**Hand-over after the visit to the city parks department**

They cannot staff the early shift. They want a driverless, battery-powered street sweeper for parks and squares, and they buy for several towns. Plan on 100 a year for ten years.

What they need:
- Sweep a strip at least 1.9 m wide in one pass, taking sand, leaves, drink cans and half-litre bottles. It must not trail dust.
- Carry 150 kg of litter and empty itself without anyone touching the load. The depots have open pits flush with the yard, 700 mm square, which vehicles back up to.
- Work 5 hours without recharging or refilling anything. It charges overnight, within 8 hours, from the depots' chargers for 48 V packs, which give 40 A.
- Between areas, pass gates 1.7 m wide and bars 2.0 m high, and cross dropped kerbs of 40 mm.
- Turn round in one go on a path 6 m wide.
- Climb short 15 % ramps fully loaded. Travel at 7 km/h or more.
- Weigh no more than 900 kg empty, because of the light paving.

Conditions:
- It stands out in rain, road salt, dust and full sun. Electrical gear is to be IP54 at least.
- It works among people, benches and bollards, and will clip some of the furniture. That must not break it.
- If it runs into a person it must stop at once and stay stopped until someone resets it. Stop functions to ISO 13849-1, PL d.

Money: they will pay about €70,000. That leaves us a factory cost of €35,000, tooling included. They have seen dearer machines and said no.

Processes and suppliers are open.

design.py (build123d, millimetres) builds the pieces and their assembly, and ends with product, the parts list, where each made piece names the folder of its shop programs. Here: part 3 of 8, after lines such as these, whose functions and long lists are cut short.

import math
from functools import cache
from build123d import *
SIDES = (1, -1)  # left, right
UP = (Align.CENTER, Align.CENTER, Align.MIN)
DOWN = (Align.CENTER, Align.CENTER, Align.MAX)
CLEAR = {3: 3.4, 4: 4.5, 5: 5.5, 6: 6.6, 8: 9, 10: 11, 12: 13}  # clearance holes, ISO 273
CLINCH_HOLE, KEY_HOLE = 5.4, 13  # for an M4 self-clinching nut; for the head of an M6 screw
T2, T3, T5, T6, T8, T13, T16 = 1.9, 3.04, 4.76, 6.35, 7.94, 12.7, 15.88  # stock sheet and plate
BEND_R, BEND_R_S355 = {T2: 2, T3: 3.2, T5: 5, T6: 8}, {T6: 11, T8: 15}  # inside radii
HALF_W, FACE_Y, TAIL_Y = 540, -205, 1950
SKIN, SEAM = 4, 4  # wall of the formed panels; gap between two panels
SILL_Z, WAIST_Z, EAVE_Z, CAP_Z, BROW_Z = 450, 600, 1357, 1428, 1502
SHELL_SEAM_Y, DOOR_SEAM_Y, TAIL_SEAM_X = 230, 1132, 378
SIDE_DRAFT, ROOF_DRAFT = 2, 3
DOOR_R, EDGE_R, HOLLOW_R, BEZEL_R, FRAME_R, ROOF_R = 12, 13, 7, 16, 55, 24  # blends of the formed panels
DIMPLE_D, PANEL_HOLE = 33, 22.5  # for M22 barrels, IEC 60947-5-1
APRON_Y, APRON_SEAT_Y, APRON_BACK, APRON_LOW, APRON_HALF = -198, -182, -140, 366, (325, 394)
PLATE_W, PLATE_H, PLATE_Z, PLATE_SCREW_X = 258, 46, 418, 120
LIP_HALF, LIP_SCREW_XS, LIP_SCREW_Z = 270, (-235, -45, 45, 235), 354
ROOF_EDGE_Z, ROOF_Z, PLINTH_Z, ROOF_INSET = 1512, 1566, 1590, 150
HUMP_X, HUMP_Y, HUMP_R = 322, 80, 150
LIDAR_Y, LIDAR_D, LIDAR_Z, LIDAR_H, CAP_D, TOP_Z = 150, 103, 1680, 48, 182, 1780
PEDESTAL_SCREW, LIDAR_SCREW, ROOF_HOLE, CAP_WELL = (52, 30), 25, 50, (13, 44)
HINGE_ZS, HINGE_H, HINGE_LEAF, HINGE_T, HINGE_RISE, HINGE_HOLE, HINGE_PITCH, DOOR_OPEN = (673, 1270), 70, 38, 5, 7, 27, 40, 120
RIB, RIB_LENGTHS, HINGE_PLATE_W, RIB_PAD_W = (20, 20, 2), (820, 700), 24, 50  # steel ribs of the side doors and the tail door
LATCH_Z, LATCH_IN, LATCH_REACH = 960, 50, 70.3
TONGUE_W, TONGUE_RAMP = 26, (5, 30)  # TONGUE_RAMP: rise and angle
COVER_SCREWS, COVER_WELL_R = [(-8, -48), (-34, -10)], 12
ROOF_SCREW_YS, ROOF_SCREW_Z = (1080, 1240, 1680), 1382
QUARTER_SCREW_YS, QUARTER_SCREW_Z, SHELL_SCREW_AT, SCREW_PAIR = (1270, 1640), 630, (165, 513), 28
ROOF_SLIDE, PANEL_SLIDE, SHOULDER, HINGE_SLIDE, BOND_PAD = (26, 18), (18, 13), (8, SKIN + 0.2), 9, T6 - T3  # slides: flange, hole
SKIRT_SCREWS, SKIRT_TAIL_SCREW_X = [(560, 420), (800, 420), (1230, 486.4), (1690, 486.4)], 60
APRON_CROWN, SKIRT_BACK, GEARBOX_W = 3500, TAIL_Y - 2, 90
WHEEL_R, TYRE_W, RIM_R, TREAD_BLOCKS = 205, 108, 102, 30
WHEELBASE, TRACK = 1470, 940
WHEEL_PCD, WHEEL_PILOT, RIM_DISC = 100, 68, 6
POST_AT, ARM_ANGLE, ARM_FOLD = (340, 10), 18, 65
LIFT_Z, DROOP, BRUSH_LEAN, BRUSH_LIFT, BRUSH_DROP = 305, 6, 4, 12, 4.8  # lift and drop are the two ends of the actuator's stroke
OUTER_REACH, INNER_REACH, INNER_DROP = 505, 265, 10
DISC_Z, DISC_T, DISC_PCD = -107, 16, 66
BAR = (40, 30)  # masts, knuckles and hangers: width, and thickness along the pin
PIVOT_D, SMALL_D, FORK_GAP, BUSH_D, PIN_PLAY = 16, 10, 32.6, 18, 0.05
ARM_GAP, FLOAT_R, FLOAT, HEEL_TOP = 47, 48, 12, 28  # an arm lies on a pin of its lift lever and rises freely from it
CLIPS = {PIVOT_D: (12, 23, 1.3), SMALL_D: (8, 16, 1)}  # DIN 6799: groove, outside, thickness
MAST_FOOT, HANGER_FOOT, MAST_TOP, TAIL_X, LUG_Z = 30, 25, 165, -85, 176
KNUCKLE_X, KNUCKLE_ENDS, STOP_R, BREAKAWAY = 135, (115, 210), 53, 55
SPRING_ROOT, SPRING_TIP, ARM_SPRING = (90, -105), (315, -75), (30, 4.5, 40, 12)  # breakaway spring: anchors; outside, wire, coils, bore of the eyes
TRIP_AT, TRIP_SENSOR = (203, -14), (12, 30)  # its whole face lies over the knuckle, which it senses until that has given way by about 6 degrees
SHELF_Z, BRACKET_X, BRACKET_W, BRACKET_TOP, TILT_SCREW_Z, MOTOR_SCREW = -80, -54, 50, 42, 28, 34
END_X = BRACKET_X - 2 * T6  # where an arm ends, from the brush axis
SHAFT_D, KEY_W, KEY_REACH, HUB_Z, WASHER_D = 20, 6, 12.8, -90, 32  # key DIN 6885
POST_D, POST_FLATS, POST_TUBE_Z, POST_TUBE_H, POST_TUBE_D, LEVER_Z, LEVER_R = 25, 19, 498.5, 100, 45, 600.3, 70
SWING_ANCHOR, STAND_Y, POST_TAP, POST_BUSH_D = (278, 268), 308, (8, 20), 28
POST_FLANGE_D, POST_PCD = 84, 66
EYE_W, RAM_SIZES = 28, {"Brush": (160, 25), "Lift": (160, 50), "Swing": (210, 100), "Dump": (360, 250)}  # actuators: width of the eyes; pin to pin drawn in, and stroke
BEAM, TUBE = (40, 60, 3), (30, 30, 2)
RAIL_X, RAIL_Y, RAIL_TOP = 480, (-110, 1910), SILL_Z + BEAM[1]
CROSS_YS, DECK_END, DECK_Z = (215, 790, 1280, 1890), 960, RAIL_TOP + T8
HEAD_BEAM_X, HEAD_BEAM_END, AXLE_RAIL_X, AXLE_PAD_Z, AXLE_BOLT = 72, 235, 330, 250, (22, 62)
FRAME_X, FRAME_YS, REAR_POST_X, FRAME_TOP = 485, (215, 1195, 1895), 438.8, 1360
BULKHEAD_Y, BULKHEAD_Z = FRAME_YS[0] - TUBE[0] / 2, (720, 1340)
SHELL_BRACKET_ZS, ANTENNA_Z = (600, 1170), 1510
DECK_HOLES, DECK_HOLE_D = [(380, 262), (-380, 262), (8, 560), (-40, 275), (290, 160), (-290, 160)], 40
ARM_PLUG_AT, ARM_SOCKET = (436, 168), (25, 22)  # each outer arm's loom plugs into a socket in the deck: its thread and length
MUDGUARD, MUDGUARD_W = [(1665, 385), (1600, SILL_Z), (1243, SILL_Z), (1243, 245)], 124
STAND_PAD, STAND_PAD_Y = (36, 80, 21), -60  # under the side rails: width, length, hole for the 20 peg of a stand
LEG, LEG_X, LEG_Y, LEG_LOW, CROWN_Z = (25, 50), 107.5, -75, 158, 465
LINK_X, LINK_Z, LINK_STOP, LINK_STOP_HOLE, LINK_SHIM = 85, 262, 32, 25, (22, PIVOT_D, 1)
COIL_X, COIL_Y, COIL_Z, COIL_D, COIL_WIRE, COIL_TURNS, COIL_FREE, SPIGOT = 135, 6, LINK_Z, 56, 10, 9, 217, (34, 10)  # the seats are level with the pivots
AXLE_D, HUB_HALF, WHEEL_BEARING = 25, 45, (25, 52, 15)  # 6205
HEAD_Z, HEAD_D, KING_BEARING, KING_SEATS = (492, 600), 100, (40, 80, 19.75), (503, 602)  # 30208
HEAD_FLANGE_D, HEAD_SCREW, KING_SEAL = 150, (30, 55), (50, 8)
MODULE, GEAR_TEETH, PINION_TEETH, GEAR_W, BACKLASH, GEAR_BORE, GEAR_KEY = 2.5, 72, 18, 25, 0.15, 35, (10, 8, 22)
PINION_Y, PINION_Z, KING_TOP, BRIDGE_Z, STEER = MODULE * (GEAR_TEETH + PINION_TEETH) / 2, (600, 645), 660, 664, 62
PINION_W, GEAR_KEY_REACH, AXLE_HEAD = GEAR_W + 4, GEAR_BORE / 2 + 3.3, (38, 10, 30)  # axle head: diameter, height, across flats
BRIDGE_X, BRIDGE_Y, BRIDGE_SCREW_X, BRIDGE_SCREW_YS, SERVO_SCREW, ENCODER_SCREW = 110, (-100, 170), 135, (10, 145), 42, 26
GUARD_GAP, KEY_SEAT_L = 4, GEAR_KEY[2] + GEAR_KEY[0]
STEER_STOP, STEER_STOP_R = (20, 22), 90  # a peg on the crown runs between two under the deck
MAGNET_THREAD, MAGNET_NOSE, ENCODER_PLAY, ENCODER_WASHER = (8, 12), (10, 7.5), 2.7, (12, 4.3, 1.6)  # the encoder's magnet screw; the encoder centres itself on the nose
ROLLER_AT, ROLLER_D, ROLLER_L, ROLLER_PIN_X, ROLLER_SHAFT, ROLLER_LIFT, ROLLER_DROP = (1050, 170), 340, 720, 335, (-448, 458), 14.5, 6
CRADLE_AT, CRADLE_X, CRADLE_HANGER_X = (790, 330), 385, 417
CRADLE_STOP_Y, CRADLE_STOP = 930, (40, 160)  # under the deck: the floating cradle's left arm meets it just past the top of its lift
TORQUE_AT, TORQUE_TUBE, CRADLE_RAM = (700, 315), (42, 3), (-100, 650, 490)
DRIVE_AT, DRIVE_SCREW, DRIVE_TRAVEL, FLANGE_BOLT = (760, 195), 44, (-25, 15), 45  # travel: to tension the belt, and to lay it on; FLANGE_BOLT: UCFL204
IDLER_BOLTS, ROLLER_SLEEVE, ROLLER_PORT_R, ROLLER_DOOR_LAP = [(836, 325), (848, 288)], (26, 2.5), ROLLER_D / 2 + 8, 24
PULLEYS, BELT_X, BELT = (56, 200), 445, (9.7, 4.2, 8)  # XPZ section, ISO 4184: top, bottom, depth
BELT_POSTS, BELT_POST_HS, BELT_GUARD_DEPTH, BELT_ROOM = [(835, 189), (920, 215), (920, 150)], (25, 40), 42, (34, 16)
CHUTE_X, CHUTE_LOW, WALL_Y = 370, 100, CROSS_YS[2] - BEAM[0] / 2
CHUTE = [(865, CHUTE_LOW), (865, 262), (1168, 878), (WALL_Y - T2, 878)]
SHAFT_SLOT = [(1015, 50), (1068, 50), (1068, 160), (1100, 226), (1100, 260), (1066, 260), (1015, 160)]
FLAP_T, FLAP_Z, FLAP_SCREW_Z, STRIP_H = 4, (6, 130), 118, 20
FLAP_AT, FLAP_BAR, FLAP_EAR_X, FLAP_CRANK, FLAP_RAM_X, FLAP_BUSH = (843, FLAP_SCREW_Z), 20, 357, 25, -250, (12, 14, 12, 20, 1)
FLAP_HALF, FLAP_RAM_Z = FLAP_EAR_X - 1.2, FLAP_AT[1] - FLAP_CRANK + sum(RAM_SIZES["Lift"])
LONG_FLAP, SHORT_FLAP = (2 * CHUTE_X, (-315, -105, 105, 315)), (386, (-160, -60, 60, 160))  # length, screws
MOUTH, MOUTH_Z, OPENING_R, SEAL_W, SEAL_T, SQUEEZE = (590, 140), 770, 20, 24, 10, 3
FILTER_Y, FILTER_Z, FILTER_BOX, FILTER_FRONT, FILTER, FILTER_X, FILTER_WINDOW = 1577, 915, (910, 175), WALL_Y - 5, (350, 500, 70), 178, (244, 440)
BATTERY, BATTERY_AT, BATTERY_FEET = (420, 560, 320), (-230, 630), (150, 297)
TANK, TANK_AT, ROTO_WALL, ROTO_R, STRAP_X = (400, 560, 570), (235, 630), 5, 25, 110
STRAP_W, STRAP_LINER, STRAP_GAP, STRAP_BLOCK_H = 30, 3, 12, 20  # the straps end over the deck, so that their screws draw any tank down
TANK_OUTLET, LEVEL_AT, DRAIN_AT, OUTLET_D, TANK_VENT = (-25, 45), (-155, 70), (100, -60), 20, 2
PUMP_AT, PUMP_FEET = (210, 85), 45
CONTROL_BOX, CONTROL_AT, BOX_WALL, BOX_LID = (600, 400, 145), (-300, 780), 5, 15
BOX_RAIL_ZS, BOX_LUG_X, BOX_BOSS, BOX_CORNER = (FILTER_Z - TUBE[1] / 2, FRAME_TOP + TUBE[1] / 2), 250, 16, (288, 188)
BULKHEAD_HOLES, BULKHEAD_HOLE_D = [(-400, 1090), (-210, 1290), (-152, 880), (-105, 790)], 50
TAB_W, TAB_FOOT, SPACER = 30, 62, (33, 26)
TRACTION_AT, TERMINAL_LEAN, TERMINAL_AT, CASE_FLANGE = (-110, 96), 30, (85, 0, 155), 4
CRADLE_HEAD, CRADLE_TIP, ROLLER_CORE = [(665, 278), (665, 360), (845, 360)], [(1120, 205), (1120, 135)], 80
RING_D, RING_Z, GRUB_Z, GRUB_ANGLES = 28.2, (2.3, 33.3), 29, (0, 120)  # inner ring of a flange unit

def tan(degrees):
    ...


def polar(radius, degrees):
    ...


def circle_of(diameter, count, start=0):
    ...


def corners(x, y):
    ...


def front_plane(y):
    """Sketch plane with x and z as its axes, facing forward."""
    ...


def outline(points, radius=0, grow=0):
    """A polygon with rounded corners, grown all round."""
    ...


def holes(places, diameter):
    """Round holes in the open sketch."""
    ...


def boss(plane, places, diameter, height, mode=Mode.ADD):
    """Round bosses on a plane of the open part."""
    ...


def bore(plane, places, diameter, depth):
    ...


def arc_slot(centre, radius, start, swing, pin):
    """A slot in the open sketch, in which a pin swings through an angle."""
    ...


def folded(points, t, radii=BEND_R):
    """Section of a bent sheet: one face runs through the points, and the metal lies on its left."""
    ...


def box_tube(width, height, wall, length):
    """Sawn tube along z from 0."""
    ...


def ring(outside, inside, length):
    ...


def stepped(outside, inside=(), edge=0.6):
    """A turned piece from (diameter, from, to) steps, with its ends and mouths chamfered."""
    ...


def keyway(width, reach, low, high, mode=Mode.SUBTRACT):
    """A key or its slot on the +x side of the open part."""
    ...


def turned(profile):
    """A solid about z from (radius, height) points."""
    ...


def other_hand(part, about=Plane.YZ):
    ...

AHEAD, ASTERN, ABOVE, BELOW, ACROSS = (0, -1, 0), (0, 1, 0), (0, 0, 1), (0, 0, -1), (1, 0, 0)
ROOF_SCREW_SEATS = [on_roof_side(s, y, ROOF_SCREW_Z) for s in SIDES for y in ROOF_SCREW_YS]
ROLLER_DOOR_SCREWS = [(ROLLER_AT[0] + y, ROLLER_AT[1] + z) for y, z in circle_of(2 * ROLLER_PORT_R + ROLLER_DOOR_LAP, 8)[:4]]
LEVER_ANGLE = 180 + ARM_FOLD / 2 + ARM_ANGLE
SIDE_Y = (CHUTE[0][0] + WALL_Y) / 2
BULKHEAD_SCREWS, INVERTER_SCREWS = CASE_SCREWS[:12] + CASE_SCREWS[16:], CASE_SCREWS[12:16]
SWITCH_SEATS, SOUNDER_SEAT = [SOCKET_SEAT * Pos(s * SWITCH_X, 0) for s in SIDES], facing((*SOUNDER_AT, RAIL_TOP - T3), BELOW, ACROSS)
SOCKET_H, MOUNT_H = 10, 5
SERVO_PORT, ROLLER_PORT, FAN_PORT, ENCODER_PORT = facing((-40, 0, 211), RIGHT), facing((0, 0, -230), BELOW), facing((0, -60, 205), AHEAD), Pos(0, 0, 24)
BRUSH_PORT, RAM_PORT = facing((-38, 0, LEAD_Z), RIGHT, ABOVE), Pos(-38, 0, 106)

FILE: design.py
def make_swing_post():
    low, seat = LIFT_Z + MAST_TOP, POST_TUBE_Z - 1.5
    top = LEVER_Z + T16 - 0.5 - low
    with BuildPart() as post:
        add(stepped([(BAR[1], 0, seat - low), (POST_D - PIN_PLAY, seat - low, top)]))
        with Locations(*[(0, s * (POST_FLATS / 2 + 5), LEVER_Z - low) for s in SIDES]):
            Box(POST_D, 10, T16, align=UP, mode=Mode.SUBTRACT)
        bore(Plane.XY.offset(top), [(0, 0)], POST_TAP[0], -POST_TAP[1])
        bore(Plane.XY.offset(top), [(0, 0)], 6.8, -POST_TAP[1] - 4)
    return post.part


def make_post_tube():
    flange = RAIL_TOP - POST_TUBE_Z
    with BuildPart() as tube:
        add(stepped([(POST_FLANGE_D, 0, flange), (POST_TUBE_D, flange, POST_TUBE_H)], [(POST_BUSH_D, 0, POST_TUBE_H)], 1))
        bore(Plane.XY, circle_of(POST_PCD, 4, 45), 8, flange)
    return tube.part


def make_swing_lever():
    with BuildPart() as lever:
        with BuildSketch():
            Circle(26)
            SlotCenterPoint(polar(LEVER_R / 2, LEVER_ANGLE), polar(LEVER_R, LEVER_ANGLE), 30)
            with BuildSketch(mode=Mode.PRIVATE) as seat:
                Circle(POST_D / 2 + 0.1)
                Rectangle(2 * POST_D, POST_FLATS + 0.2, mode=Mode.INTERSECT)
            add(seat.sketch, mode=Mode.SUBTRACT)
            holes([polar(LEVER_R, LEVER_ANGLE)], SMALL_D)
        extrude(amount=T16 / 2, both=True)
    return lever.part


def make_anchor_ear():
    with BuildPart() as ear:
        with BuildSketch():
            back = STAND_Y - SWING_ANCHOR[1] + BEAM[0] / 2
            add(outline([(-15, -15), (15, -15), (BEAM[1] / 2, back - BEAM[0]), (BEAM[1] / 2, back), (-BEAM[1] / 2, back), (-BEAM[1] / 2, back - BEAM[0])], 6))
            holes([(0, 0)], SMALL_D)
        extrude(amount=T16)
    return ear.part


def lever_plate(points, rod):
    """One of a pair between an actuator's rod and the pin on which an arm lies"""
    with BuildPart() as plate:
        with BuildSketch():
            add(outline(points, 8))
            holes([(0, 0), (-FLOAT_R, 0)], PIVOT_D)
            holes([rod], SMALL_D)
        extrude(amount=T6)
    return plate.part


def make_lift_lever():
    return lever_plate([(TAIL_X - 15, -14), (20, -21), (20, 21), (TAIL_X - 15, 14)], (TAIL_X, 0))


def cheek(nose):
    with BuildPart() as plate:
        with BuildSketch():
            add(outline([(-FLOAT_R - 20, -23), (20, -23), *nose, (20, 23), (-FLOAT_R - 20, HEEL_TOP)], 4))
            holes([(0, 0)], PIVOT_D + 0.3)
            arc_slot((0, 0), FLOAT_R, 180 - FLOAT, FLOAT, PIVOT_D)
        extrude(amount=T8)
    return plate.part


def make_outer_cheek():
    return cheek([(38, -FORK_GAP / 2), (100, -FORK_GAP / 2), (100, FORK_GAP / 2), (38, FORK_GAP / 2)])


def make_inner_cheek():
    end = INNER_REACH + END_X + T6 / 2
    return cheek([(end, -INNER_DROP - 20), (end, 20 - INNER_DROP)])


def make_jaw():
    (x, y), nose, half = SPRING_ROOT, KNUCKLE_ENDS[1] + 5, 36
    with BuildPart() as jaw:
        with BuildSketch():
            add(outline([(45, half), (45, -half), (x - 30, -half), (x - 16, y - 16), (x + 16, y - 16), (x + 30, -30), (nose, -30), (nose, 20), (nose - 22, 52), (nose - 50, 64), (KNUCKLE_X - 10, half)], 8))
            holes([(KNUCKLE_X, 0)], PIVOT_D)
            holes([SPRING_ROOT], SMALL_D + 0.3)
            holes([TRIP_AT], TRIP_SENSOR[0])
            arc_slot((KNUCKLE_X, 0), STOP_R, 0, BREAKAWAY, SMALL_D)
        extrude(amount=T6)
    return jaw.part


def make_knuckle():
    with BuildPart() as knuckle:
        with Locations((sum(KNUCKLE_ENDS) / 2, 0)):
            Box(KNUCKLE_ENDS[1] - KNUCKLE_ENDS[0], *BAR)
        bore(Plane.XY.offset(-BAR[1]), [(KNUCKLE_X, 0)], BUSH_D, 2 * BAR[1])
        bore(Plane.XY.offset(-BAR[1]), [(KNUCKLE_X + STOP_R, 0)], SMALL_D, 2 * BAR[1])
    return knuckle.part


def make_arm_tube():
    return box_tube(*TUBE, OUTER_REACH + END_X - KNUCKLE_ENDS[1])


def make_spring_ear():
    with BuildPart() as ear:
        with BuildSketch():
            add(outline([(-15, -15), (15, -15), (15, 5 - SPRING_TIP[1]), (-15, 5 - SPRING_TIP[1])], 6))
            holes([(0, 0)], SMALL_D + 0.3)
        extrude(amount=T8)
    return ear.part


def make_tilt_plate():
    with BuildPart() as plate:
        with BuildSketch():
            RectangleRounded(ARM_GAP, 2 * BRACKET_TOP, 5)
            with Locations(*[(0, s * TILT_SCREW_Z) for s in SIDES]):  # slots set the brush's lean
                SlotOverall(15, CLEAR[6], mode=Mode.SUBTRACT)
            holes([(0, 0)], 8)  # vent
        extrude(amount=T6)
    return plate.part


def make_motor_bracket():
    half = GEARBOX_W / 2 + 2
    with BuildPart() as bracket:
        with BuildSketch(Plane.XZ):
            add(folded([(half, SHELF_Z), (BRACKET_X, SHELF_Z), (BRACKET_X, BRACKET_TOP)], T6))
        extrude(amount=BRACKET_W / 2, both=True)
        shelf = Plane.XY.offset(SHELF_Z)
        with BuildSketch(shelf):
            RectangleRounded(GEARBOX_W, GEARBOX_W + 4, 10)
        extrude(amount=-T6)
        bore(shelf, [(0, 0)], 50.4, -T6)
        bore(shelf, corners(MOTOR_SCREW, MOTOR_SCREW), CLEAR[6], -T6)
        bore(Plane.YZ.offset(BRACKET_X), [(0, s * TILT_SCREW_Z) for s in SIDES], 6, -T6)
    return bracket.part


def make_brush_hub():
    low = DISC_Z - DISC_T
    with BuildPart() as hub:
        add(stepped([(40, low, DISC_Z), (88, DISC_Z, DISC_Z + 9), (40, DISC_Z + 9, HUB_Z)], [(SHAFT_D, low, HUB_Z)]))
        keyway(KEY_W, KEY_REACH, low, HUB_Z)
        bore(Plane.XY.offset(DISC_Z), circle_of(DISC_PCD, 4, 45), 8, 9)
    return hub.part


def make_end_washer():
    return ring(WASHER_D, CLEAR[8], T3)


def make_brush_motor():
    with BuildPart() as motor:
        with BuildSketch(Plane.XY.offset(SHELF_Z)):
            RectangleRounded(GEARBOX_W, GEARBOX_W, 4)
        extrude(amount=-SHELF_Z)
        add(stepped([(80, 0, 92), (76, 92, 94), (82, 94, 118)], edge=3))
        foot = Plane.XY.offset(SHELF_Z)
        boss(foot, [(0, 0)], 50, -4)
        bore(foot.offset(-4), [(0, 0)], 25.1, 34.2)
        bore(foot, corners(MOTOR_SCREW, MOTOR_SCREW), 6, 14)
        socket("M12", BRUSH_PORT)
        for s in SIDES:
            bore(front_plane(s * GEARBOX_W / 2), COVER_SCREWS, 5, s * 12)
    return motor.part


def output_shaft(shoulder, end, top):
    """Output of a gear motor, tapped M8 in its lower end, and drawn as one with its key"""
    with BuildPart() as shaft:
        add(stepped([(SHAFT_D - 0.02, end, shoulder), (25, shoulder, top)]))
        keyway(KEY_W - 0.04, KEY_REACH - 0.3, end + 3, shoulder - 3, Mode.ADD)
        bore(Plane.XY.offset(end), [(0, 0)], 8, 22)
    return shaft.part


def make_actuator_barrel(kind):
    length = RAM_SIZES[kind][0]
    with BuildPart() as barrel:
        with BuildSketch(Plane.XY.offset(18)):
            with Locations((-19, 0)):
                SlotCenterToCenter(38, 42)
        extrude(amount=30)
        fillet(barrel.edges().filter_by(Plane.XY), 2.5)
        boss(Plane.XY.offset(48), [(0, 0)], 27, length - 68)
        boss(Plane.XY.offset(48), [(-38, 0)], 34, 58)
        Box(18, EYE_W - 2, 18, align=UP)
        boss(front_plane(EYE_W / 2), [(0, 0)], 22, EYE_W)
        bore(front_plane(EYE_W), [(0, 0)], SMALL_D + 0.1, 2 * EYE_W)
        bore(Plane.XY.offset(46), [(0, 0)], 18.2, length)
        socket("M12", RAM_PORT)
    return barrel.part


def make_actuator_rod(kind):
    with BuildPart() as rod:
        Cylinder(9, RAM_SIZES[kind][0] - 46, align=DOWN)
        boss(front_plane(EYE_W / 2), [(0, 0)], 22, EYE_W)
        bore(front_plane(EYE_W), [(0, 0)], SMALL_D + 0.1, 2 * EYE_W)
    return rod.part


def make_arm_spring():
    """Its last two coils cone down to a small eye at each end. The coils are drawn as rings"""
    span, (outside, wire, turns, eye) = math.dist(SPRING_ROOT, SPRING_TIP), ARM_SPRING
    start, neck = eye - SMALL_D / 2, eye / 2 + wire
    pitch, taper = (span - 2 * start) / turns, (outside / 2 - neck) / 2
    radii = [min(outside / 2, neck + taper * min(k, turns - 1 - k)) for k in range(turns)]
    with BuildPart() as spring:
        crests = [(r - dip, start + pitch * (k + f)) for k, r in enumerate(radii) for dip, f in ((0, 0.3), (0, 0.7), (1.5, 1))]
        hollow = [(radii[k] - wire, start + pitch * (turns - k)) for k in (0, 2)] + [(radii[k] - wire, start + pitch * k) for k in (2, 0)]
        add(turned([(neck - 1.5, start), *crests, *hollow]))
        for z, s in ((0, 1), (span, -1)):  # eyes
            with Locations(Pos(0, 0, z + s * (eye - SMALL_D) / 2) * Rot(90, 0, 0)):
                Torus((eye + wire) / 2, wire / 2)
    return spring.part


# ======== Chassis and upper frame


def make_side_rail():
    return box_tube(*BEAM, RAIL_Y[1] - RAIL_Y[0])


def make_cross_member():
    return box_tube(*BEAM, 2 * RAIL_X - BEAM[0])


def make_head_beam():
    return box_tube(*BEAM, HEAD_BEAM_END - RAIL_Y[0] - BEAM[0])


def make_axle_rail():
    return box_tube(*BEAM, CROSS_YS[3] - CROSS_YS[2] - BEAM[0])


def make_axle_hanger():
    return box_tube(*BEAM, SILL_Z - AXLE_PAD_Z - T13)


def make_anchor_stand():
    return box_tube(*BEAM, LEVER_Z - DECK_Z)


def make_front_post():
    with BuildPart() as post:
        add(box_tube(*TUBE, FRAME_TOP - DECK_Z))
        bore(front_plane(TUBE[0]), [(0, z - DECK_Z) for z in SHELL_BRACKET_ZS], CLEAR[6], 2 * TUBE[0])
        bore(front_plane(TUBE[0]), [(0, z - DECK_Z) for z in SHELL_BRACKET_ZS], KEY_HOLE, TUBE[0])  # the screws clamp the front wall alone
    return post.part


def make_post():
    return box_tube(*TUBE, FRAME_TOP - RAIL_TOP)


def make_top_rail():
    return box_tube(*TUBE, FRAME_YS[2] - FRAME_YS[0] + TUBE[0])


def make_cross_tube():
    return box_tube(*TUBE, 2 * FRAME_X - TUBE[0])


def make_filter_rail():
    return box_tube(*TUBE, FRAME_YS[2] - FRAME_YS[1] - TUBE[0])


def make_stand_pad():
    width, length, peg = STAND_PAD
    with BuildPart() as plate:
        with BuildSketch():
            RectangleRounded(width, length, 4)
            holes([(0, 0)], peg)
        extrude(amount=T8)
    return plate.part


def make_axle_foot():
    with BuildPart() as foot:
        with BuildSketch():
            RectangleRounded(2 * AXLE_BOLT[0] + 36, 2 * AXLE_BOLT[1] + 36, 8)
            holes(corners(*AXLE_BOLT), 10)
            holes([(0, 0)], 14)  # vent
        extrude(amount=T13)
    return foot.part


BRIDGE_SCREWS = [(s * BRIDGE_SCREW_X, y) for s in SIDES for y in BRIDGE_SCREW_YS]
POST_SCREWS = [(s * POST_AT[0] + x, POST_AT[1] + y) for s in SIDES for x, y in circle_of(POST_PCD, 4, 45)]
BATTERY_SCREWS = [(BATTERY_AT[0] + x, BATTERY_AT[1] + y) for x, y in corners(*BATTERY_FEET)]
STRAP_SCREWS = [(TANK_AT[0] + x, TANK_AT[1] + y) for x, y in corners(STRAP_X, TANK[1] / 2 + STRAP_LINER + T2 + STRAP_W / 2)]
PUMP_SCREWS = [(PUMP_AT[0] + s * PUMP_FEET, PUMP_AT[1]) for s in SIDES]


def make_deck():
    half = RAIL_X + BEAM[0] / 2
    with BuildPart() as deck:
        with BuildSketch():
            add(outline([(-half, RAIL_Y[0]), (half, RAIL_Y[0]), (half, DECK_END), (-half, DECK_END)], 10))
            holes([(0, 0)], HEAD_D + 0.4)
            holes([(s * POST_AT[0], POST_AT[1]) for s in SIDES], POST_TUBE_D + 0.4)
            holes(corners(*HEAD_SCREW), CLEAR[10])
            holes(POST_SCREWS, CLEAR[8])
            holes(DECK_HOLES + [Vector(TANK_AT) + Vector(DRAIN_AT)], DECK_HOLE_D)
            holes([(s * ARM_PLUG_AT[0], ARM_PLUG_AT[1]) for s in SIDES], ARM_SOCKET[0] + 0.5)
            holes(BRIDGE_SCREWS + BATTERY_SCREWS + STRAP_SCREWS, 8)
            holes(PUMP_SCREWS, 6)
        extrude(amount=T8)
    return deck.part


def make_bulkhead():
    half = FRAME_X - TUBE[0] / 2
    with BuildPart() as sheet:
        with BuildSketch():
            add(outline([(-half, BULKHEAD_Z[0]), (half, BULKHEAD_Z[0]), (half, BULKHEAD_Z[1]), (-half, BULKHEAD_Z[1])], 3))
            holes([(at.position.X, at.position.Z) for at in BULKHEAD_SCREWS], CLINCH_HOLE)
            holes(BULKHEAD_HOLES, BULKHEAD_HOLE_D)
        extrude(amount=T3)
    return sheet.part


def make_mudguard():
    with BuildPart() as guard:
        with BuildSketch(Plane.YZ):
            add(folded(MUDGUARD, T2))
        extrude(amount=MUDGUARD_W / 2, both=True)
    return guard.part


def box_rail(front):
    with BuildPart() as rail:
        add(box_tube(*TUBE, FRAME_YS[1] - TUBE[0] / 2 - front))
        bore(Plane.YZ.offset(-TUBE[0]), [(0, CONTROL_AT[1] + s * BOX_LUG_X - front) for s in SIDES], CLEAR[6], 2 * TUBE[0])
    return rail.part


def make_lower_box_rail():
    return box_rail(BULKHEAD_Y + T3)


def make_upper_box_rail():
    return box_rail(BULKHEAD_Y + TUBE[0])


def panel_tab(to_foot, lean=0, foot=TAB_FOOT, screws=(0,)):
    """Angle whose face is tapped M6 at the origin and looks along z; its foot lies to_foot along y."""
    with BuildPart() as tab:
        with BuildSketch(Plane.YZ):
            add(folded([(to_foot + foot * tan(lean), -foot), (to_foot, 0), (screws[-1] - 12, 0)], T6))
        extrude(amount=TAB_W / 2, both=True)
        bore(Plane.XY, [(0, y) for y in screws], 6, -T6)
    return tab.part


def make_skirt_tab():
    return panel_tab(SILL_Z - SKIRT_SCREWS[0][1])


def make_quarter_stay():
    return panel_tab(QUARTER_SCREW_Z - RAIL_TOP, screws=(0, -SCREW_PAIR))


def make_shell_stay():
    """Its foot lies under the side rail."""
    return panel_tab(SHELL_SCREW_AT[1] - SILL_Z + T6, screws=(0, -SCREW_PAIR))


def make_roof_tab():
    """Its foot butts against the side of the top rail."""
    seat = ROOF_SCREW_SEATS[0] * Pos(0, 0, -SKIN)
    _, rise, depth = (seat.inverse() * Pos(FRAME_X + TUBE[0] / 2, ROOF_SCREW_YS[0], FRAME_TOP)).position
    return panel_tab(-rise - depth * tan(ROOF_DRAFT), -ROOF_DRAFT, -depth)


def make_hinge_tab():
    corner = FRAME_YS[1] + TUBE[0] / 2 + T6 - DOOR_SEAM_Y
    with BuildPart() as tab:
        with BuildSketch():
            add(folded([(10, SKIN), (corner, SKIN), (corner, SKIN + TAB_FOOT - 5)], T6, BEND_R_S355))
        extrude(amount=HINGE_H / 2, both=True)
        bore(front_plane(SKIN), [(HINGE_HOLE, s * HINGE_PITCH / 2) for s in SIDES], 6, -T6)
    return tab.part


def make_shell_bracket():
    wall = lambda y: (HALF_W - SKIN - BOND_PAD - FRAME_X + (BULKHEAD_Y + y - SHELL_SEAM_Y) * tan(SIDE_DRAFT), y)
    with BuildPart() as bracket:
        with BuildSketch():
            add(folded([wall(-RIB_PAD_W - 20), wall(0), (-14, 0)], T6))
        extrude(amount=40, both=True)
        bore(front_plane(0), [(0, 0)], 6, T6)
    return bracket.part


def roof_stand(top, front, width, t):
    with BuildPart() as stand:
        with BuildSketch(Plane.YZ):
            add(folded([(BULKHEAD_Y, FRAME_TOP + 6), (BULKHEAD_Y, top), (front, top)], t))
        extrude(amount=width / 2, both=True)
    return stand.part


def make_lidar_stand():
    top = Plane((0, LIDAR_Y, PLINTH_Z - SKIN))
    with BuildPart() as stand:
        add(roof_stand(PLINTH_Z - SKIN, LIDAR_Y - 45, 2 * PEDESTAL_SCREW[0] + 30, T6))
        bore(top, [(0, 0)], ROOF_HOLE, -T6)
        bore(top, corners(*PEDESTAL_SCREW), CLEAR[5], -T6)
    return stand.part


def make_antenna_stand():
    with BuildPart() as stand:
        add(roof_stand(ANTENNA_Z, HUMP_Y - 35, 70, T3))
        bore(Plane.XY.offset(ANTENNA_Z), [(0, HUMP_Y)], PANEL_HOLE, -T3)
    return stand.part

def make_apron_hanger():
    face = APRON_SEAT_Y + SKIN
    with BuildPart() as hanger:
        with BuildSketch(Plane.YZ):
            add(folded([(RAIL_Y[0] + 30, RAIL_TOP), (face, RAIL_TOP), (face, 2 * LIP_SCREW_Z - APRON_LOW)], T3))
        extrude(amount=LIP_HALF, both=True)
        bore(front_plane(face), [(s * PLATE_SCREW_X, PLATE_Z) for s in SIDES], CLEAR[6], -T3)
        bore(front_plane(face), [(x, LIP_SCREW_Z) for x in LIP_SCREW_XS], 5, -T3)
        bore(Plane(SOUNDER_SEAT), [(0, 0)], PANEL_HOLE, -T3)
    return hanger.part


def make_scuff_strip():
    with BuildPart() as strip:
        with BuildSketch():
            RectangleRounded(2 * LIP_HALF, 2 * (APRON_LOW - LIP_SCREW_Z - 1), 6)
            holes([(x, 0) for x in LIP_SCREW_XS], CLEAR[5])
        extrude(amount=T5)
    return strip.part


def make_hinge_plate():
    with BuildPart() as plate:
        with BuildSketch():
            RectangleRounded(HINGE_PLATE_W, HINGE_H, 4)
            holes([(0, s * HINGE_PITCH / 2) for s in SIDES], 6)
        extrude(amount=T6)
    return plate.part


def pad(thickness):
    with BuildPart() as plate:
        with BuildSketch():
            RectangleRounded(RIB_PAD_W, HINGE_H, 8)
        extrude(amount=thickness)
    return plate.part


def make_rib_pad():
    return pad(T3)


def make_side_rib():
    return box_tube(*RIB, RIB_LENGTHS[0])


def make_tail_rib():
    return box_tube(*RIB, RIB_LENGTHS[1])


def latch_tongue(reach):
    """The thin corner of its ramp goes behind the post first, and draws the door onto its seal."""
    (rise, angle), edge = TONGUE_RAMP, -TONGUE_W / 2
    with BuildPart() as tongue:
        with BuildSketch():
            add(outline([(edge, edge), (reach, edge), (reach, -edge), (edge, -edge)], 3))
            Rectangle(7.2, 7.2, mode=Mode.SUBTRACT)
        extrude(amount=T6)
        with BuildSketch(Plane.YZ):
            Polygon((edge, 0), (edge + rise / tan(angle), 0), (edge, rise), align=None)
        extrude(amount=reach, both=True, mode=Mode.SUBTRACT)
    return tongue.part


def make_side_tongue():
    return latch_tongue(SHELL_SEAM_Y + LATCH_IN - FRAME_YS[0] + 5)


def make_tail_tongue():
    return latch_tongue(REAR_POST_X - TAIL_SEAM_X + LATCH_IN + 5)


# ======== Fork and steering


def make_fork_crown():
    x, y = LEG_X + LEG[0] / 2 + 7, LEG_Y - LEG[1] / 2 - 7
    side = [(x, y), (COIL_X + COIL_D / 2 + 3, COIL_Y - 20), (COIL_X + COIL_D / 2 + 3, COIL_Y + 32), (50, 55)]
    with BuildPart() as crown:
        with BuildSketch():
            add(outline(side + [(-x, y) for x, y in side[::-1]], 12))
            holes([(0, 0)], KING_BEARING[0] + 0.3)
        extrude(amount=T16)
    return crown.part


def make_steering_stop():
    return ring(STEER_STOP[0], 0, STEER_STOP[1])


BOUNCE = round(math.degrees(2 * math.asin((LINK_STOP_HOLE - PIVOT_D + PIN_PLAY) / 4 / LINK_STOP)), 1)  # each way from the ride height


def make_fork_leg():
    with BuildPart() as leg:
        with Locations((0, 0, LEG_LOW - LINK_Z)):
            Box(*LEG, CROWN_Z - LEG_LOW, align=UP)
        bore(Plane.YZ.offset(-LEG[0]), [(0, 0)], BUSH_D, 2 * LEG[0])
        bore(Plane.YZ.offset(-LEG[0]), [(0, -LINK_STOP)], LINK_STOP_HOLE, 2 * LEG[0])  # rebound and bump stop
    return leg.part


@cache
def make_left_link():
    front, back, relief = COIL_Y - 27, COIL_Y + 30, COIL_Z - 32
    side = [(LEG_Y - 24, LINK_Z - LINK_STOP - 24), (front, WHEEL_R - 30), (back, WHEEL_R - 30), (back, relief), (front - 14, relief), (LEG_Y + 24, LINK_Z + 24), (LEG_Y - 24, LINK_Z + 24)]
    with BuildPart() as link:
        with BuildSketch(Plane.YZ.offset(LINK_X)):
            add(outline(side, 8))
        extrude(amount=T8)
        with BuildSketch(front_plane(back)):  # the spring's seat
            add(folded([(COIL_X + COIL_D / 2, COIL_Z), (LINK_X, COIL_Z), (LINK_X, WHEEL_R)], T8, BEND_R_S355))
        extrude(amount=back - front)
        bore(Plane.YZ.offset(LINK_X), [(LEG_Y, LINK_Z), (LEG_Y, LINK_Z - LINK_STOP)], PIVOT_D, T8)
        bore(Plane.YZ.offset(LINK_X), [(0, WHEEL_R)], AXLE_D + 0.3, T8)
    return link.part


def make_right_link():
    return other_hand(make_left_link())


LINK_CLIP = LEG_X + LEG[0] / 2 + 2 - LINK_X


def make_link_pin():
    groove, _, clip = CLIPS[PIVOT_D]
    return stepped([(PIVOT_D - PIN_PLAY, -4, LINK_CLIP), (groove, LINK_CLIP, LINK_CLIP + clip + 0.1), (PIVOT_D - PIN_PLAY, LINK_CLIP + clip + 0.1, LINK_CLIP + 5)])


def make_spring_spigot():
    return stepped([(SPIGOT[0], 0, SPIGOT[1])], edge=1)


def make_fork_spring():
    """Drawn as the sleeve that its coils fill"""
    return ring(COIL_D, COIL_D - 2 * COIL_WIRE, CROWN_Z - COIL_Z)


AXLE_GRIP = 2 * (LINK_X + T8)


def make_front_axle():
    head, height, flats = AXLE_HEAD
    with BuildPart() as axle:
        add(stepped([(head, -height, 0), (AXLE_D - 0.01, 0, AXLE_GRIP - 3), (16, AXLE_GRIP - 3, AXLE_GRIP + 2), (20, AXLE_GRIP + 2, AXLE_GRIP + 32)], edge=1.5))
        with Locations(*[(0, s * (flats / 2 + 5), 0) for s in SIDES]):
            Box(head, 10, height, align=DOWN, mode=Mode.SUBTRACT)
    return axle.part


def make_front_hub():
    seat, width = WHEEL_BEARING[1] - 0.01, WHEEL_BEARING[2]  # N7, for 6205
    flange = -RIM_DISC / 2
    with BuildPart() as hub:
        add(stepped([(WHEEL_PILOT - 0.1, -HUB_HALF, flange - 14), (128, flange - 14, flange), (WHEEL_PILOT - 0.1, flange, HUB_HALF)],
                    [(seat, -HUB_HALF, width - HUB_HALF), (seat - 6, width - HUB_HALF, HUB_HALF - width), (seat, HUB_HALF - width, HUB_HALF)]))
        bore(Plane.XY.offset(flange), circle_of(WHEEL_PCD, 4, 45), 12, -14)
    return hub.part


def make_inner_spacer():
    return ring(*SPACER, 2 * (HUB_HALF - WHEEL_BEARING[2]))


def make_outer_spacer():
    return ring(*SPACER, LINK_X - HUB_HALF)


CUP_SEAT, CUP_FLOORS = KING_BEARING[1] - 0.05, (KING_SEATS[0] + KING_BEARING[2], KING_SEATS[1] - KING_BEARING[2])  # P7, for 30208


def make_head_tube():
    low, high = CUP_FLOORS
    with BuildPart() as tube:
        add(stepped([(HEAD_FLANGE_D, HEAD_Z[0], RAIL_TOP), (HEAD_D, RAIL_TOP, HEAD_Z[1])], [(CUP_SEAT, HEAD_Z[0], low), (CUP_SEAT - 10, low, high), (CUP_SEAT, high, HEAD_Z[1])], 1))
        bore(Plane.XY.offset(RAIL_TOP), corners(*HEAD_SCREW), 10, HEAD_Z[0] - RAIL_TOP)
    return tube.part


GEAR_TOP, KING_TAP = KING_SEATS[1] + GEAR_W, (MAGNET_THREAD[0], MAGNET_THREAD[1] + 3)
KEY_SEAT = Plane((GEAR_BORE / 2 - 5, 0, KING_SEATS[1] + GEAR_W / 2), x_dir=ABOVE, z_dir=ACROSS)


def make_kingpin():
    """Only the lower cone's seat is tight; the upper cone slides, so that the nut sets the preload. Each step has a lead-in."""
    d, collar, seat = KING_BEARING[0], CROWN_Z + T16, KING_SEATS[0]
    with BuildPart() as pin:
        add(stepped([(d, CROWN_Z + 2, collar), (KING_SEAL[0], collar, seat), (d + 0.01, seat, seat + 20), (d - 0.02, seat + 24, HEAD_Z[1] - 3),
                     (GEAR_BORE - 0.07, HEAD_Z[1] + 1, GEAR_TOP - 1), (16, GEAR_TOP - 1, GEAR_TOP + 4), (20, GEAR_TOP + 4, KING_TOP)], edge=1.5))
        add(turned([(KING_SEAL[0] / 2, seat - 3), (KING_SEAL[0] / 2, seat), (KING_SEAL[0] / 2 - 1.5, seat)]), mode=Mode.SUBTRACT)  # for the seal's lip
        with BuildSketch(KEY_SEAT):
            SlotOverall(KEY_SEAT_L, GEAR_KEY[0])
        extrude(amount=10, mode=Mode.SUBTRACT)
        bore(Plane.XY.offset(KING_TOP), [(0, 0)], KING_TAP[0], -KING_TAP[1])
        bore(Plane.XY.offset(KING_TOP), [(0, 0)], 6.8, -KING_TAP[1] - 4)
    return pin.part


def make_thrust_washer():
    return ring(48, 20.5, T5)


def gear_outline(teeth):
    """Involute teeth, 20 degrees, with a tooth on +x."""
    pitch = MODULE * teeth / 2
    base, root, tip = pitch * math.cos(math.radians(20)), pitch - 1.25 * MODULE, pitch + MODULE
    involute = lambda r: math.sqrt(max((r / base) ** 2 - 1, 0)) - math.acos(min(base / r, 1))
    half = lambda r: math.degrees((math.pi * MODULE / 2 - BACKLASH) / (2 * pitch) + involute(pitch) - involute(r))
    radii = [max(base, root) + (tip - max(base, root)) * k / 4 for k in range(5)]
    with BuildSketch() as wheel:
        with BuildLine():
            for at in (360 * k / teeth for k in range(teeth)):
                for s in SIDES:
                    Spline(*[polar(r, at + s * half(r)) for r in radii])
                    if base > root:
                        Line(polar(root, at + s * half(root)), polar(base, at + s * half(base)))
                Line(polar(tip, at - half(tip)), polar(tip, at + half(tip)))
                Line(polar(root, at + half(root)), polar(root, at + 360 / teeth - half(root)))
        make_face()
    return wheel.sketch


def steering_wheel_blank():
    return stepped([(MODULE * (GEAR_TEETH + 2), 0, GEAR_W)], [(GEAR_BORE, 0, GEAR_W)])


def pinion_blank():
    length = PINION_Z[1] - PINION_Z[0]
    return stepped([(MODULE * (PINION_TEETH + 2), 0, PINION_W), (36, PINION_W, length)], [(SHAFT_D, 0, length)])


def cut_gear(blank, teeth, key, reach):
    with BuildPart() as gear:
        add(blank)
        with BuildSketch():
            Circle(MODULE * (teeth + 4) / 2)
            add(gear_outline(teeth), mode=Mode.SUBTRACT)
        extrude(amount=PINION_W, mode=Mode.SUBTRACT)
        keyway(key, reach, 0, 2 * GEAR_W)
    return gear.part


def make_steering_gear():
    return cut_gear(steering_wheel_blank(), GEAR_TEETH, GEAR_KEY[0], GEAR_KEY_REACH)


def make_steering_pinion():
    return cut_gear(pinion_blank(), PINION_TEETH, KEY_W, KEY_REACH)


def make_steering_bridge():
    side = [(BRIDGE_SCREW_X + 15, DECK_Z), (BRIDGE_X - T5, DECK_Z), (BRIDGE_X - T5, BRIDGE_Z)]
    top = Plane.XY.offset(BRIDGE_Z)
    with BuildPart() as bridge:
        with BuildSketch(front_plane(BRIDGE_Y[1])):
            add(folded([(-x, z) for x, z in side] + side[::-1], T5))
        extrude(amount=BRIDGE_Y[1] - BRIDGE_Y[0])
        with Locations((0, RAIL_Y[0] + BEAM[0] / 2, DECK_Z + BEAM[1] / 2)):  # over the front cross member
            Box(2 * RAIL_X, BEAM[0] + 2 * GUARD_GAP, BEAM[1] + 2 * GUARD_GAP, mode=Mode.SUBTRACT)
        bore(Plane.XY.offset(DECK_Z), BRIDGE_SCREWS, CLEAR[8] + 1, T5)  # the play sets the gears' backlash
        bore(top, [(0, PINION_Y)], 60.3, T5)
        bore(top, [(x, PINION_Y + y) for x, y in corners(SERVO_SCREW, SERVO_SCREW)], CLEAR[8], T5)
        bore(top, [(0, 0)], 20 + ENCODER_PLAY, T5)
        bore(top, [(s * ENCODER_SCREW, 0) for s in SIDES], 4, T5)
    return bridge.part


def gear_guard(*foot):
    """Closes an end of the bridge."""
    side = [*foot, (BRIDGE_X - T5 / 2, DECK_Z + BEAM[1] + GUARD_GAP), (BRIDGE_X - T5 / 2, BRIDGE_Z + T5 / 2)]
    with BuildPart() as guard:
        with BuildSketch():
            add(outline(side + [(-x, z) for x, z in side[::-1]], 7))
        extrude(amount=T2)
    return guard.part


def make_front_gear_guard():
    return gear_guard()


def make_rear_gear_guard():
    return gear_guard(*[(HEAD_BEAM_X - BEAM[0] / 2 - GUARD_GAP, DECK_Z + z + GUARD_GAP) for z in (0, BEAM[1])])


def make_steering_servo():
    with BuildPart() as servo:
        with BuildSketch():
            RectangleRounded(2 * SERVO_SCREW + 20, 2 * SERVO_SCREW + 20, 8)
            holes(corners(SERVO_SCREW, SERVO_SCREW), CLEAR[8])
        extrude(amount=10)
        add(stepped([(60, -4, 0), (90, 0, 110)]))
        with BuildSketch(Plane.XY.offset(110)):
            RectangleRounded(80, 80, 10)
        extrude(amount=150)
        bore(Plane.XY.offset(-4), [(0, 0)], 25.1, 34.2)
        socket("M12", SERVO_PORT)
    return servo.part


def make_steering_encoder():
    with BuildPart() as encoder:
        with BuildSketch():
            SlotCenterToCenter(2 * ENCODER_SCREW, 14)
            holes([(s * ENCODER_SCREW, 0) for s in SIDES], 4 + ENCODER_PLAY)
        extrude(amount=CASE_FLANGE)
        add(stepped([(20, -4, 0), (36, 0, 24)]))
        bore(Plane.XY, [(0, 0)], MAGNET_NOSE[0] + 0.4, -4)
        socket("M8", ENCODER_PORT)
    return encoder.part


def make_encoder_magnet():
    """The magnet lies in the nose, clear of the kingpin's steel."""
    with BuildPart() as marker:
        with BuildSketch():
            RegularPolygon(6.5, 6, major_radius=False)
        extrude(amount=3.5)
        add(stepped([(MAGNET_THREAD[0], -MAGNET_THREAD[1], 0), (MAGNET_NOSE[0], 0, MAGNET_NOSE[1])]))
    return marker.part


def make_rear_axle():
    """Tubes, pads and gear case; the origin lies on the axle's middle."""
    reach, pad = TRACK / 2 - 40, AXLE_PAD_Z - WHEEL_R
    with BuildPart() as axle:
        with BuildSketch(Plane.YZ.offset(-90)):
            SlotCenterPoint((TRACTION_AT[0] / 2, TRACTION_AT[1] / 2), (0, 0), 176)
        extrude(amount=100)
        fillet(axle.edges().filter_by(Plane.YZ), 15)
        boss(Plane.YZ.offset(-reach), [(0, 0)], 62, 2 * reach)
        for s in SIDES:
            with BuildSketch(Plane((s * AXLE_RAIL_X, 0, pad))):
                RectangleRounded(2 * AXLE_BOLT[0] + 30, 2 * AXLE_BOLT[1] + 30, 8)
                holes(corners(*AXLE_BOLT), CLEAR[10])
            extrude(amount=-12)
            with Locations((s * AXLE_RAIL_X, 0, 0)):
                Box(60, 56, pad - 1, align=UP)
            boss(Plane.YZ.offset(s * reach), [(0, 0)], 160, -s * 40)  # brake drum's back plate
            bore(Plane.YZ.offset(s * reach), [(0, 0)], 30.1, -s * 120.2)
    return axle.part


def make_traction_motor():
    with BuildPart() as motor:
        add(stepped([(160, 0, 20), (146, 20, 200), (160, 200, 220), (128, 220, 272)], edge=3))
        with PolarLocations(75, 20):
            with Locations((0, 0, 20)):
                Box(10, 4, 180, align=UP)
        with Locations(TERMINAL_AT):  # terminal box
            Box(40, 70, 90)
    return motor.part


def make_half_shaft():
    flange = -RIM_DISC / 2
    with BuildPart() as shaft:
        add(stepped([(30, -160, -39), (150, -39, flange - 14), (128, flange - 14, flange), (WHEEL_PILOT - 0.1, flange, 12)]))
        bore(Plane.XY.offset(flange), circle_of(WHEEL_PCD, 4, 45), 12, -20)
    return shaft.part


# ======== Roller, chute, hopper and filter


def belt_outline(inset):
    first, second = Vector(DRIVE_AT), Vector(ROLLER_AT)
    along, (small, large) = (second - first).normalized(), (d / 2 + room - inset for d, room in zip(PULLEYS, BELT_ROOM))
    lean = math.degrees(math.acos((small - large) / (second - first).length))
    over, under = (along.rotate(Axis.Z, s * lean) for s in SIDES)
    with BuildSketch() as shape:
        with BuildLine():
            for centre, radius, tip in ((first, small, -along), (second, large, along)):
                ThreePointArc(*(centre + side * radius for side in (over, tip, under)))
            for side in (over, under):
                Line(first + side * small, second + side * large)
        make_face()
    return shape.sketch


def belt_guard_form(inset, past=0):
    with BuildPart() as form:
        with BuildSketch(Plane.XY.offset(-inset)):
            add(belt_outline(inset))
        extrude(amount=BELT_GUARD_DEPTH + past - inset, taper=-4)
        mirror(about=Plane.XY.offset(-inset), mode=Mode.REPLACE)
        fillet(form.faces().sort_by(Axis.Z)[-1].edges(), DOOR_R - inset)
    return form.part


def make_belt_guard():
    with BuildPart() as guard:
        add(belt_guard_form(0))
        add(belt_guard_form(SKIN, 10), mode=Mode.SUBTRACT)
        bore(Plane.XY, BELT_POSTS, CLEAR[6], -SKIN)
    return guard.part


def drive_slots(places, width):
    """Slots in the open sketch, along which the roller's motor slides."""
    ahead, back = DRIVE_TRAVEL
    with Locations(*[(DRIVE_AT[0] + (ahead + back) / 2 + y, DRIVE_AT[1] + z) for y, z in places]):
        SlotCenterToCenter(back - ahead, width, mode=Mode.SUBTRACT)


def make_belt_back_plate():
    with BuildPart() as plate:
        with BuildSketch():
            add(belt_outline(-SKIN))
            holes(BELT_POSTS, CLEAR[6])
            holes([ROLLER_AT], 64)
            drive_slots([(0, 0)], 24)
        extrude(amount=T2)
    return plate.part


def cradle_holes():
    holes([CRADLE_AT], PIVOT_D)
    holes([TORQUE_AT], 14)  # vent


def bearing_holes():
    holes([ROLLER_AT], 36)
    holes([(ROLLER_AT[0] + s * FLANGE_BOLT, ROLLER_AT[1]) for s in SIDES], 10)


def make_left_cradle_arm():
    with BuildPart() as arm:
        with BuildSketch():
            add(outline(CRADLE_HEAD + CRADLE_TIP + [(670, 130)], 22))
            cradle_holes()
            bearing_holes()
            holes(BELT_POSTS, 6)
            drive_slots([(0, 0)], 40)
            drive_slots(corners(DRIVE_SCREW, DRIVE_SCREW), CLEAR[8] + 0.5)
        extrude(amount=T13)
    return arm.part


def make_right_cradle_arm():
    with BuildPart() as arm:
        with BuildSketch():
            add(outline(CRADLE_HEAD + [(880, 282), (840, 260), (770, 278)], 22))
            cradle_holes()
            holes(IDLER_BOLTS, 10)
        extrude(amount=T13)
    return arm.part


def make_idler_arm():
    with BuildPart() as arm:
        with BuildSketch():
            add(outline([(826, 270), (818, 345), (850, 345), *CRADLE_TIP, (985, CRADLE_TIP[1][1])], 12))
            bearing_holes()
            holes(IDLER_BOLTS, CLEAR[10])
        extrude(amount=T13)
    return arm.part


def make_cradle_stop():
    width, length = CRADLE_STOP
    with BuildPart() as stop:
        with BuildSketch():
            Rectangle(width, length - width / 2, align=(Align.CENTER, Align.MAX))
            with Locations((0, width / 2 - length)):
                Circle(width / 2)
        extrude(amount=T8 / 2, both=True)
    return stop.part


def make_torque_tube():
    return ring(TORQUE_TUBE[0], TORQUE_TUBE[0] - 2 * TORQUE_TUBE[1], 2 * CRADLE_X)


def make_cradle_lug():
    tube = Vector(TORQUE_AT) - Vector(CRADLE_AT)
    with BuildPart() as lug:
        with BuildSketch():
            add(outline([(tube.X, tube.Y - 28), (18 - FLOAT_R, -22), (18 - FLOAT_R, HEEL_TOP), (-FLOAT_R - 20, HEEL_TOP), (tube.X - 14, tube.Y + 24)], 6))
            with Locations(tube):
                Circle(TORQUE_TUBE[0] / 2 + 10)
            holes([tube], TORQUE_TUBE[0] + 0.3)
            arc_slot((0, 0), FLOAT_R, 180 - FLOAT, FLOAT, PIVOT_D)
        extrude(amount=T8)
    return lug.part


def make_roller_lever():
    """It arches over the torque tube."""
    arch = [(-116, -30), (-116, -2), (-102, 10), (-78, 10), (-65, -3), (-60, -20)]
    return lever_plate([(22, -20), (22, 22), (-60, 40), (-120, 40), (-156, -5), (-156, -30), *arch], (CRADLE_RAM[1] - CRADLE_AT[0], TORQUE_AT[1] - CRADLE_AT[1]))


def ram_lug(*foot):
    """Carries an actuator's pin at the origin; its outline goes on through the points of its foot."""
    with BuildPart() as lug:
        with BuildSketch():
            add(outline([(-15, -14), (15, -14), *foot], 2))
            holes([(0, 0)], SMALL_D + 0.3)
        extrude(amount=T8)
    return lug.part


def make_short_lug():
    return ram_lug(*[(s * BEAM[0] / 2, RAIL_TOP - CRADLE_RAM[2]) for s in SIDES])


def make_flap_hanger():
    middle = CROSS_YS[1] - FLAP_AT[0] + FLAP_CRANK
    return ram_lug((15, 10), *[(middle + s * BEAM[0] / 2, SILL_Z - FLAP_RAM_Z) for s in SIDES])


def make_roller_shaft():
    with BuildPart() as shaft:
        boss(Plane.XY.offset(ROLLER_SHAFT[0]), [(0, 0)], SHAFT_D, ROLLER_SHAFT[1] - ROLLER_SHAFT[0])
        bore(Plane.YZ.offset(-SHAFT_D), [(0, ROLLER_PIN_X)], 6, 2 * SHAFT_D)
    return shaft.part


def make_roller_brush():
    with BuildPart() as roller:
        with BuildSketch():
            Circle(ROLLER_CORE / 2)
            with PolarLocations(0, 8, 22.5):
                add(outline([(30, -5), (ROLLER_D / 2 - 1, -15), (ROLLER_D / 2 - 1, 15), (30, 5)]))
            holes([(0, 0)], SHAFT_D + 0.1)
        extrude(amount=ROLLER_L / 2, both=True)
        with Locations((0, 0, ROLLER_PIN_X - 3)):  # slot for the drive pin
            Box(ROLLER_CORE + 2, 6.2, ROLLER_L, align=UP, mode=Mode.SUBTRACT)
    return roller.part


def make_roller_sleeve():
    return ring(ROLLER_SLEEVE[0], ROLLER_SLEEVE[0] - 2 * ROLLER_SLEEVE[1], CRADLE_X + 2 * T13 + RING_Z[0] - ROLLER_L / 2)


def make_flange_unit():
    with BuildPart() as unit:
        with BuildSketch():
            add(outline([(-68, 0), (0, -36), (68, 0), (0, 36)], 11))
            holes([(s * FLANGE_BOLT, 0) for s in SIDES], 12)
        extrude(amount=12)
        boss(Plane.XY, [(0, 0)], 60, 25.5)
        bore(Plane.XY, [(0, 0)], 28.3, 26)
    return unit.part


def make_flange_unit_ring():
    with BuildPart() as inner:
        add(stepped([(RING_D, *RING_Z)], [(SHAFT_D, *RING_Z)]))
        for angle in GRUB_ANGLES:
            bore(Plane((0, 0, GRUB_Z), z_dir=polar(1, angle)), [(0, 0)], 6, RING_D)
    return inner.part


def make_roller_motor():
    with BuildPart() as motor:
        with BuildSketch():
            RectangleRounded(110, 110, 10)
        extrude(amount=-18)
        add(stepped([(108, -230, -170), (104, -170, -18)], edge=3))
        bore(Plane.XY, corners(DRIVE_SCREW, DRIVE_SCREW), 8, -18)
        bore(Plane.XY, [(0, 0)], 19.1, -40.2)
        boss(Plane(ROLLER_PORT), [(0, 0)], 24, SOCKET_H)  # gland
    return motor.part


def make_pulley(datum, bore_d):
    top, bottom, depth = BELT
    rim = datum / 2 + 2
    side = [(bore_d / 2, 11), *([(28, 11), (32, 3), (rim - 18, 3), (rim - 14, 8)] if datum > 100 else [(rim - 3, 11)]), (rim, 8), (rim, top / 2), (rim - depth, bottom / 2), (rim - depth - 3, bottom / 2 - 1)]
    return turned(side + [(r, -z) for r, z in side[::-1]])


def make_belt():
    top, bottom, depth = BELT
    span, (small, large) = math.dist(DRIVE_AT, ROLLER_AT), (d / 2 + 2 for d in PULLEYS)
    lean = math.degrees(math.acos((small - large) / span))
    (x0, y0), (x1, y1) = polar(small, lean), polar(large, lean)
    with BuildPart() as belt:
        with BuildLine():
            Line((x0, y0), (span + x1, y1))
            ThreePointArc((span + x1, y1), (span + large, 0), (span + x1, -y1))
            Line((span + x1, -y1), (x0, -y0))
            ThreePointArc((x0, -y0), (-small, 0), (x0, y0))
        with BuildSketch(Plane((x0, y0, 0), x_dir=(x0, y0, 0), z_dir=(y0, -x0, 0))):
            add(outline([(0, -top / 2), (0, top / 2), (-depth, bottom / 2), (-depth, -bottom / 2)]))
        sweep()
    return belt.part


def make_chute():
    with BuildPart() as chute:
        with BuildSketch(Plane.YZ):
            add(folded(CHUTE[::-1], T2))
        extrude(amount=CHUTE_X, both=True)
    return chute.part


def side_openings():
    """For the roller's shaft and the nuts of a side flap."""
    add(outline(SHAFT_SLOT, 10), mode=Mode.SUBTRACT)
    holes([(SIDE_Y + y, FLAP_SCREW_Z) for y in SHORT_FLAP[1]], CLINCH_HOLE)


def make_chute_side():
    with BuildPart() as side:
        with BuildSketch():
            add(outline(CHUTE + [(WALL_Y - T2, CHUTE_LOW)], 2))
            side_openings()
        extrude(amount=T2)
    return side.part


def make_open_chute_side():
    with BuildPart() as side:
        with BuildSketch():
            add(outline(CHUTE + [(WALL_Y - T2, CHUTE_LOW)], 2))
            SlotCenterPoint((ROLLER_AT[0], 0), ROLLER_AT, 2 * ROLLER_PORT_R, mode=Mode.SUBTRACT)
            holes(ROLLER_DOOR_SCREWS, CLINCH_HOLE)
        extrude(amount=T2)
    return side.part


def make_roller_door():
    with BuildPart() as door:
        with BuildSketch():
            with Locations(ROLLER_AT):
                Circle(ROLLER_PORT_R + ROLLER_DOOR_LAP)
            with Locations(CHUTE[0]):
                Rectangle(2 * ROLLER_D, ROLLER_D, align=(Align.MIN, Align.MIN), mode=Mode.INTERSECT)
            side_openings()
            holes(ROLLER_DOOR_SCREWS, CLEAR[4])
        extrude(amount=T2)
    return door.part


def make_chute_wall():
    half = CHUTE_X + 8
    with BuildPart() as wall:
        with BuildSketch():
            add(outline([(-half, CHUTE_LOW), (half, CHUTE_LOW), (half, FILTER_Z), (-half, FILTER_Z)], 4))
            with Locations((0, MOUTH_Z)):
                RectangleRounded(*MOUTH, OPENING_R, mode=Mode.SUBTRACT)
            holes([(x, FLAP_SCREW_Z) for x in LONG_FLAP[1]] + [(at.position.X, at.position.Z) for at in INVERTER_SCREWS], CLINCH_HOLE)
        extrude(amount=T2)
    return wall.part


def flap(length, screws, notches=()):
    with BuildPart() as rubber:
        with BuildSketch():
            with Locations((0, sum(FLAP_Z) / 2 - FLAP_SCREW_Z)):
                RectangleRounded(length, FLAP_Z[1] - FLAP_Z[0], 3)
            with Locations(*[(x, 2) for x in screws]):  # slots take up wear
                SlotOverall(10, CLEAR[4], rotation=90, mode=Mode.SUBTRACT)
            for x in notches:
                with Locations((x, 0)):
                    RectangleRounded(36, 36, 3, mode=Mode.SUBTRACT)
        extrude(amount=FLAP_T)
    return rubber.part


def flap_strip(length, screws):
    with BuildPart() as strip:
        with BuildSketch():
            RectangleRounded(length - 40, STRIP_H, 3)
            holes([(x, 0) for x in screws], CLEAR[4])
        extrude(amount=T2)
    return strip.part


def make_long_flap():
    return flap(*LONG_FLAP)


def make_short_flap():
    return flap(*SHORT_FLAP)


def make_long_strip():
    return flap_strip(*LONG_FLAP)


def make_short_strip():
    return flap_strip(*SHORT_FLAP)


def make_litter_flap():
    return flap(*LONG_FLAP, [s * CHUTE_X for s in SIDES])
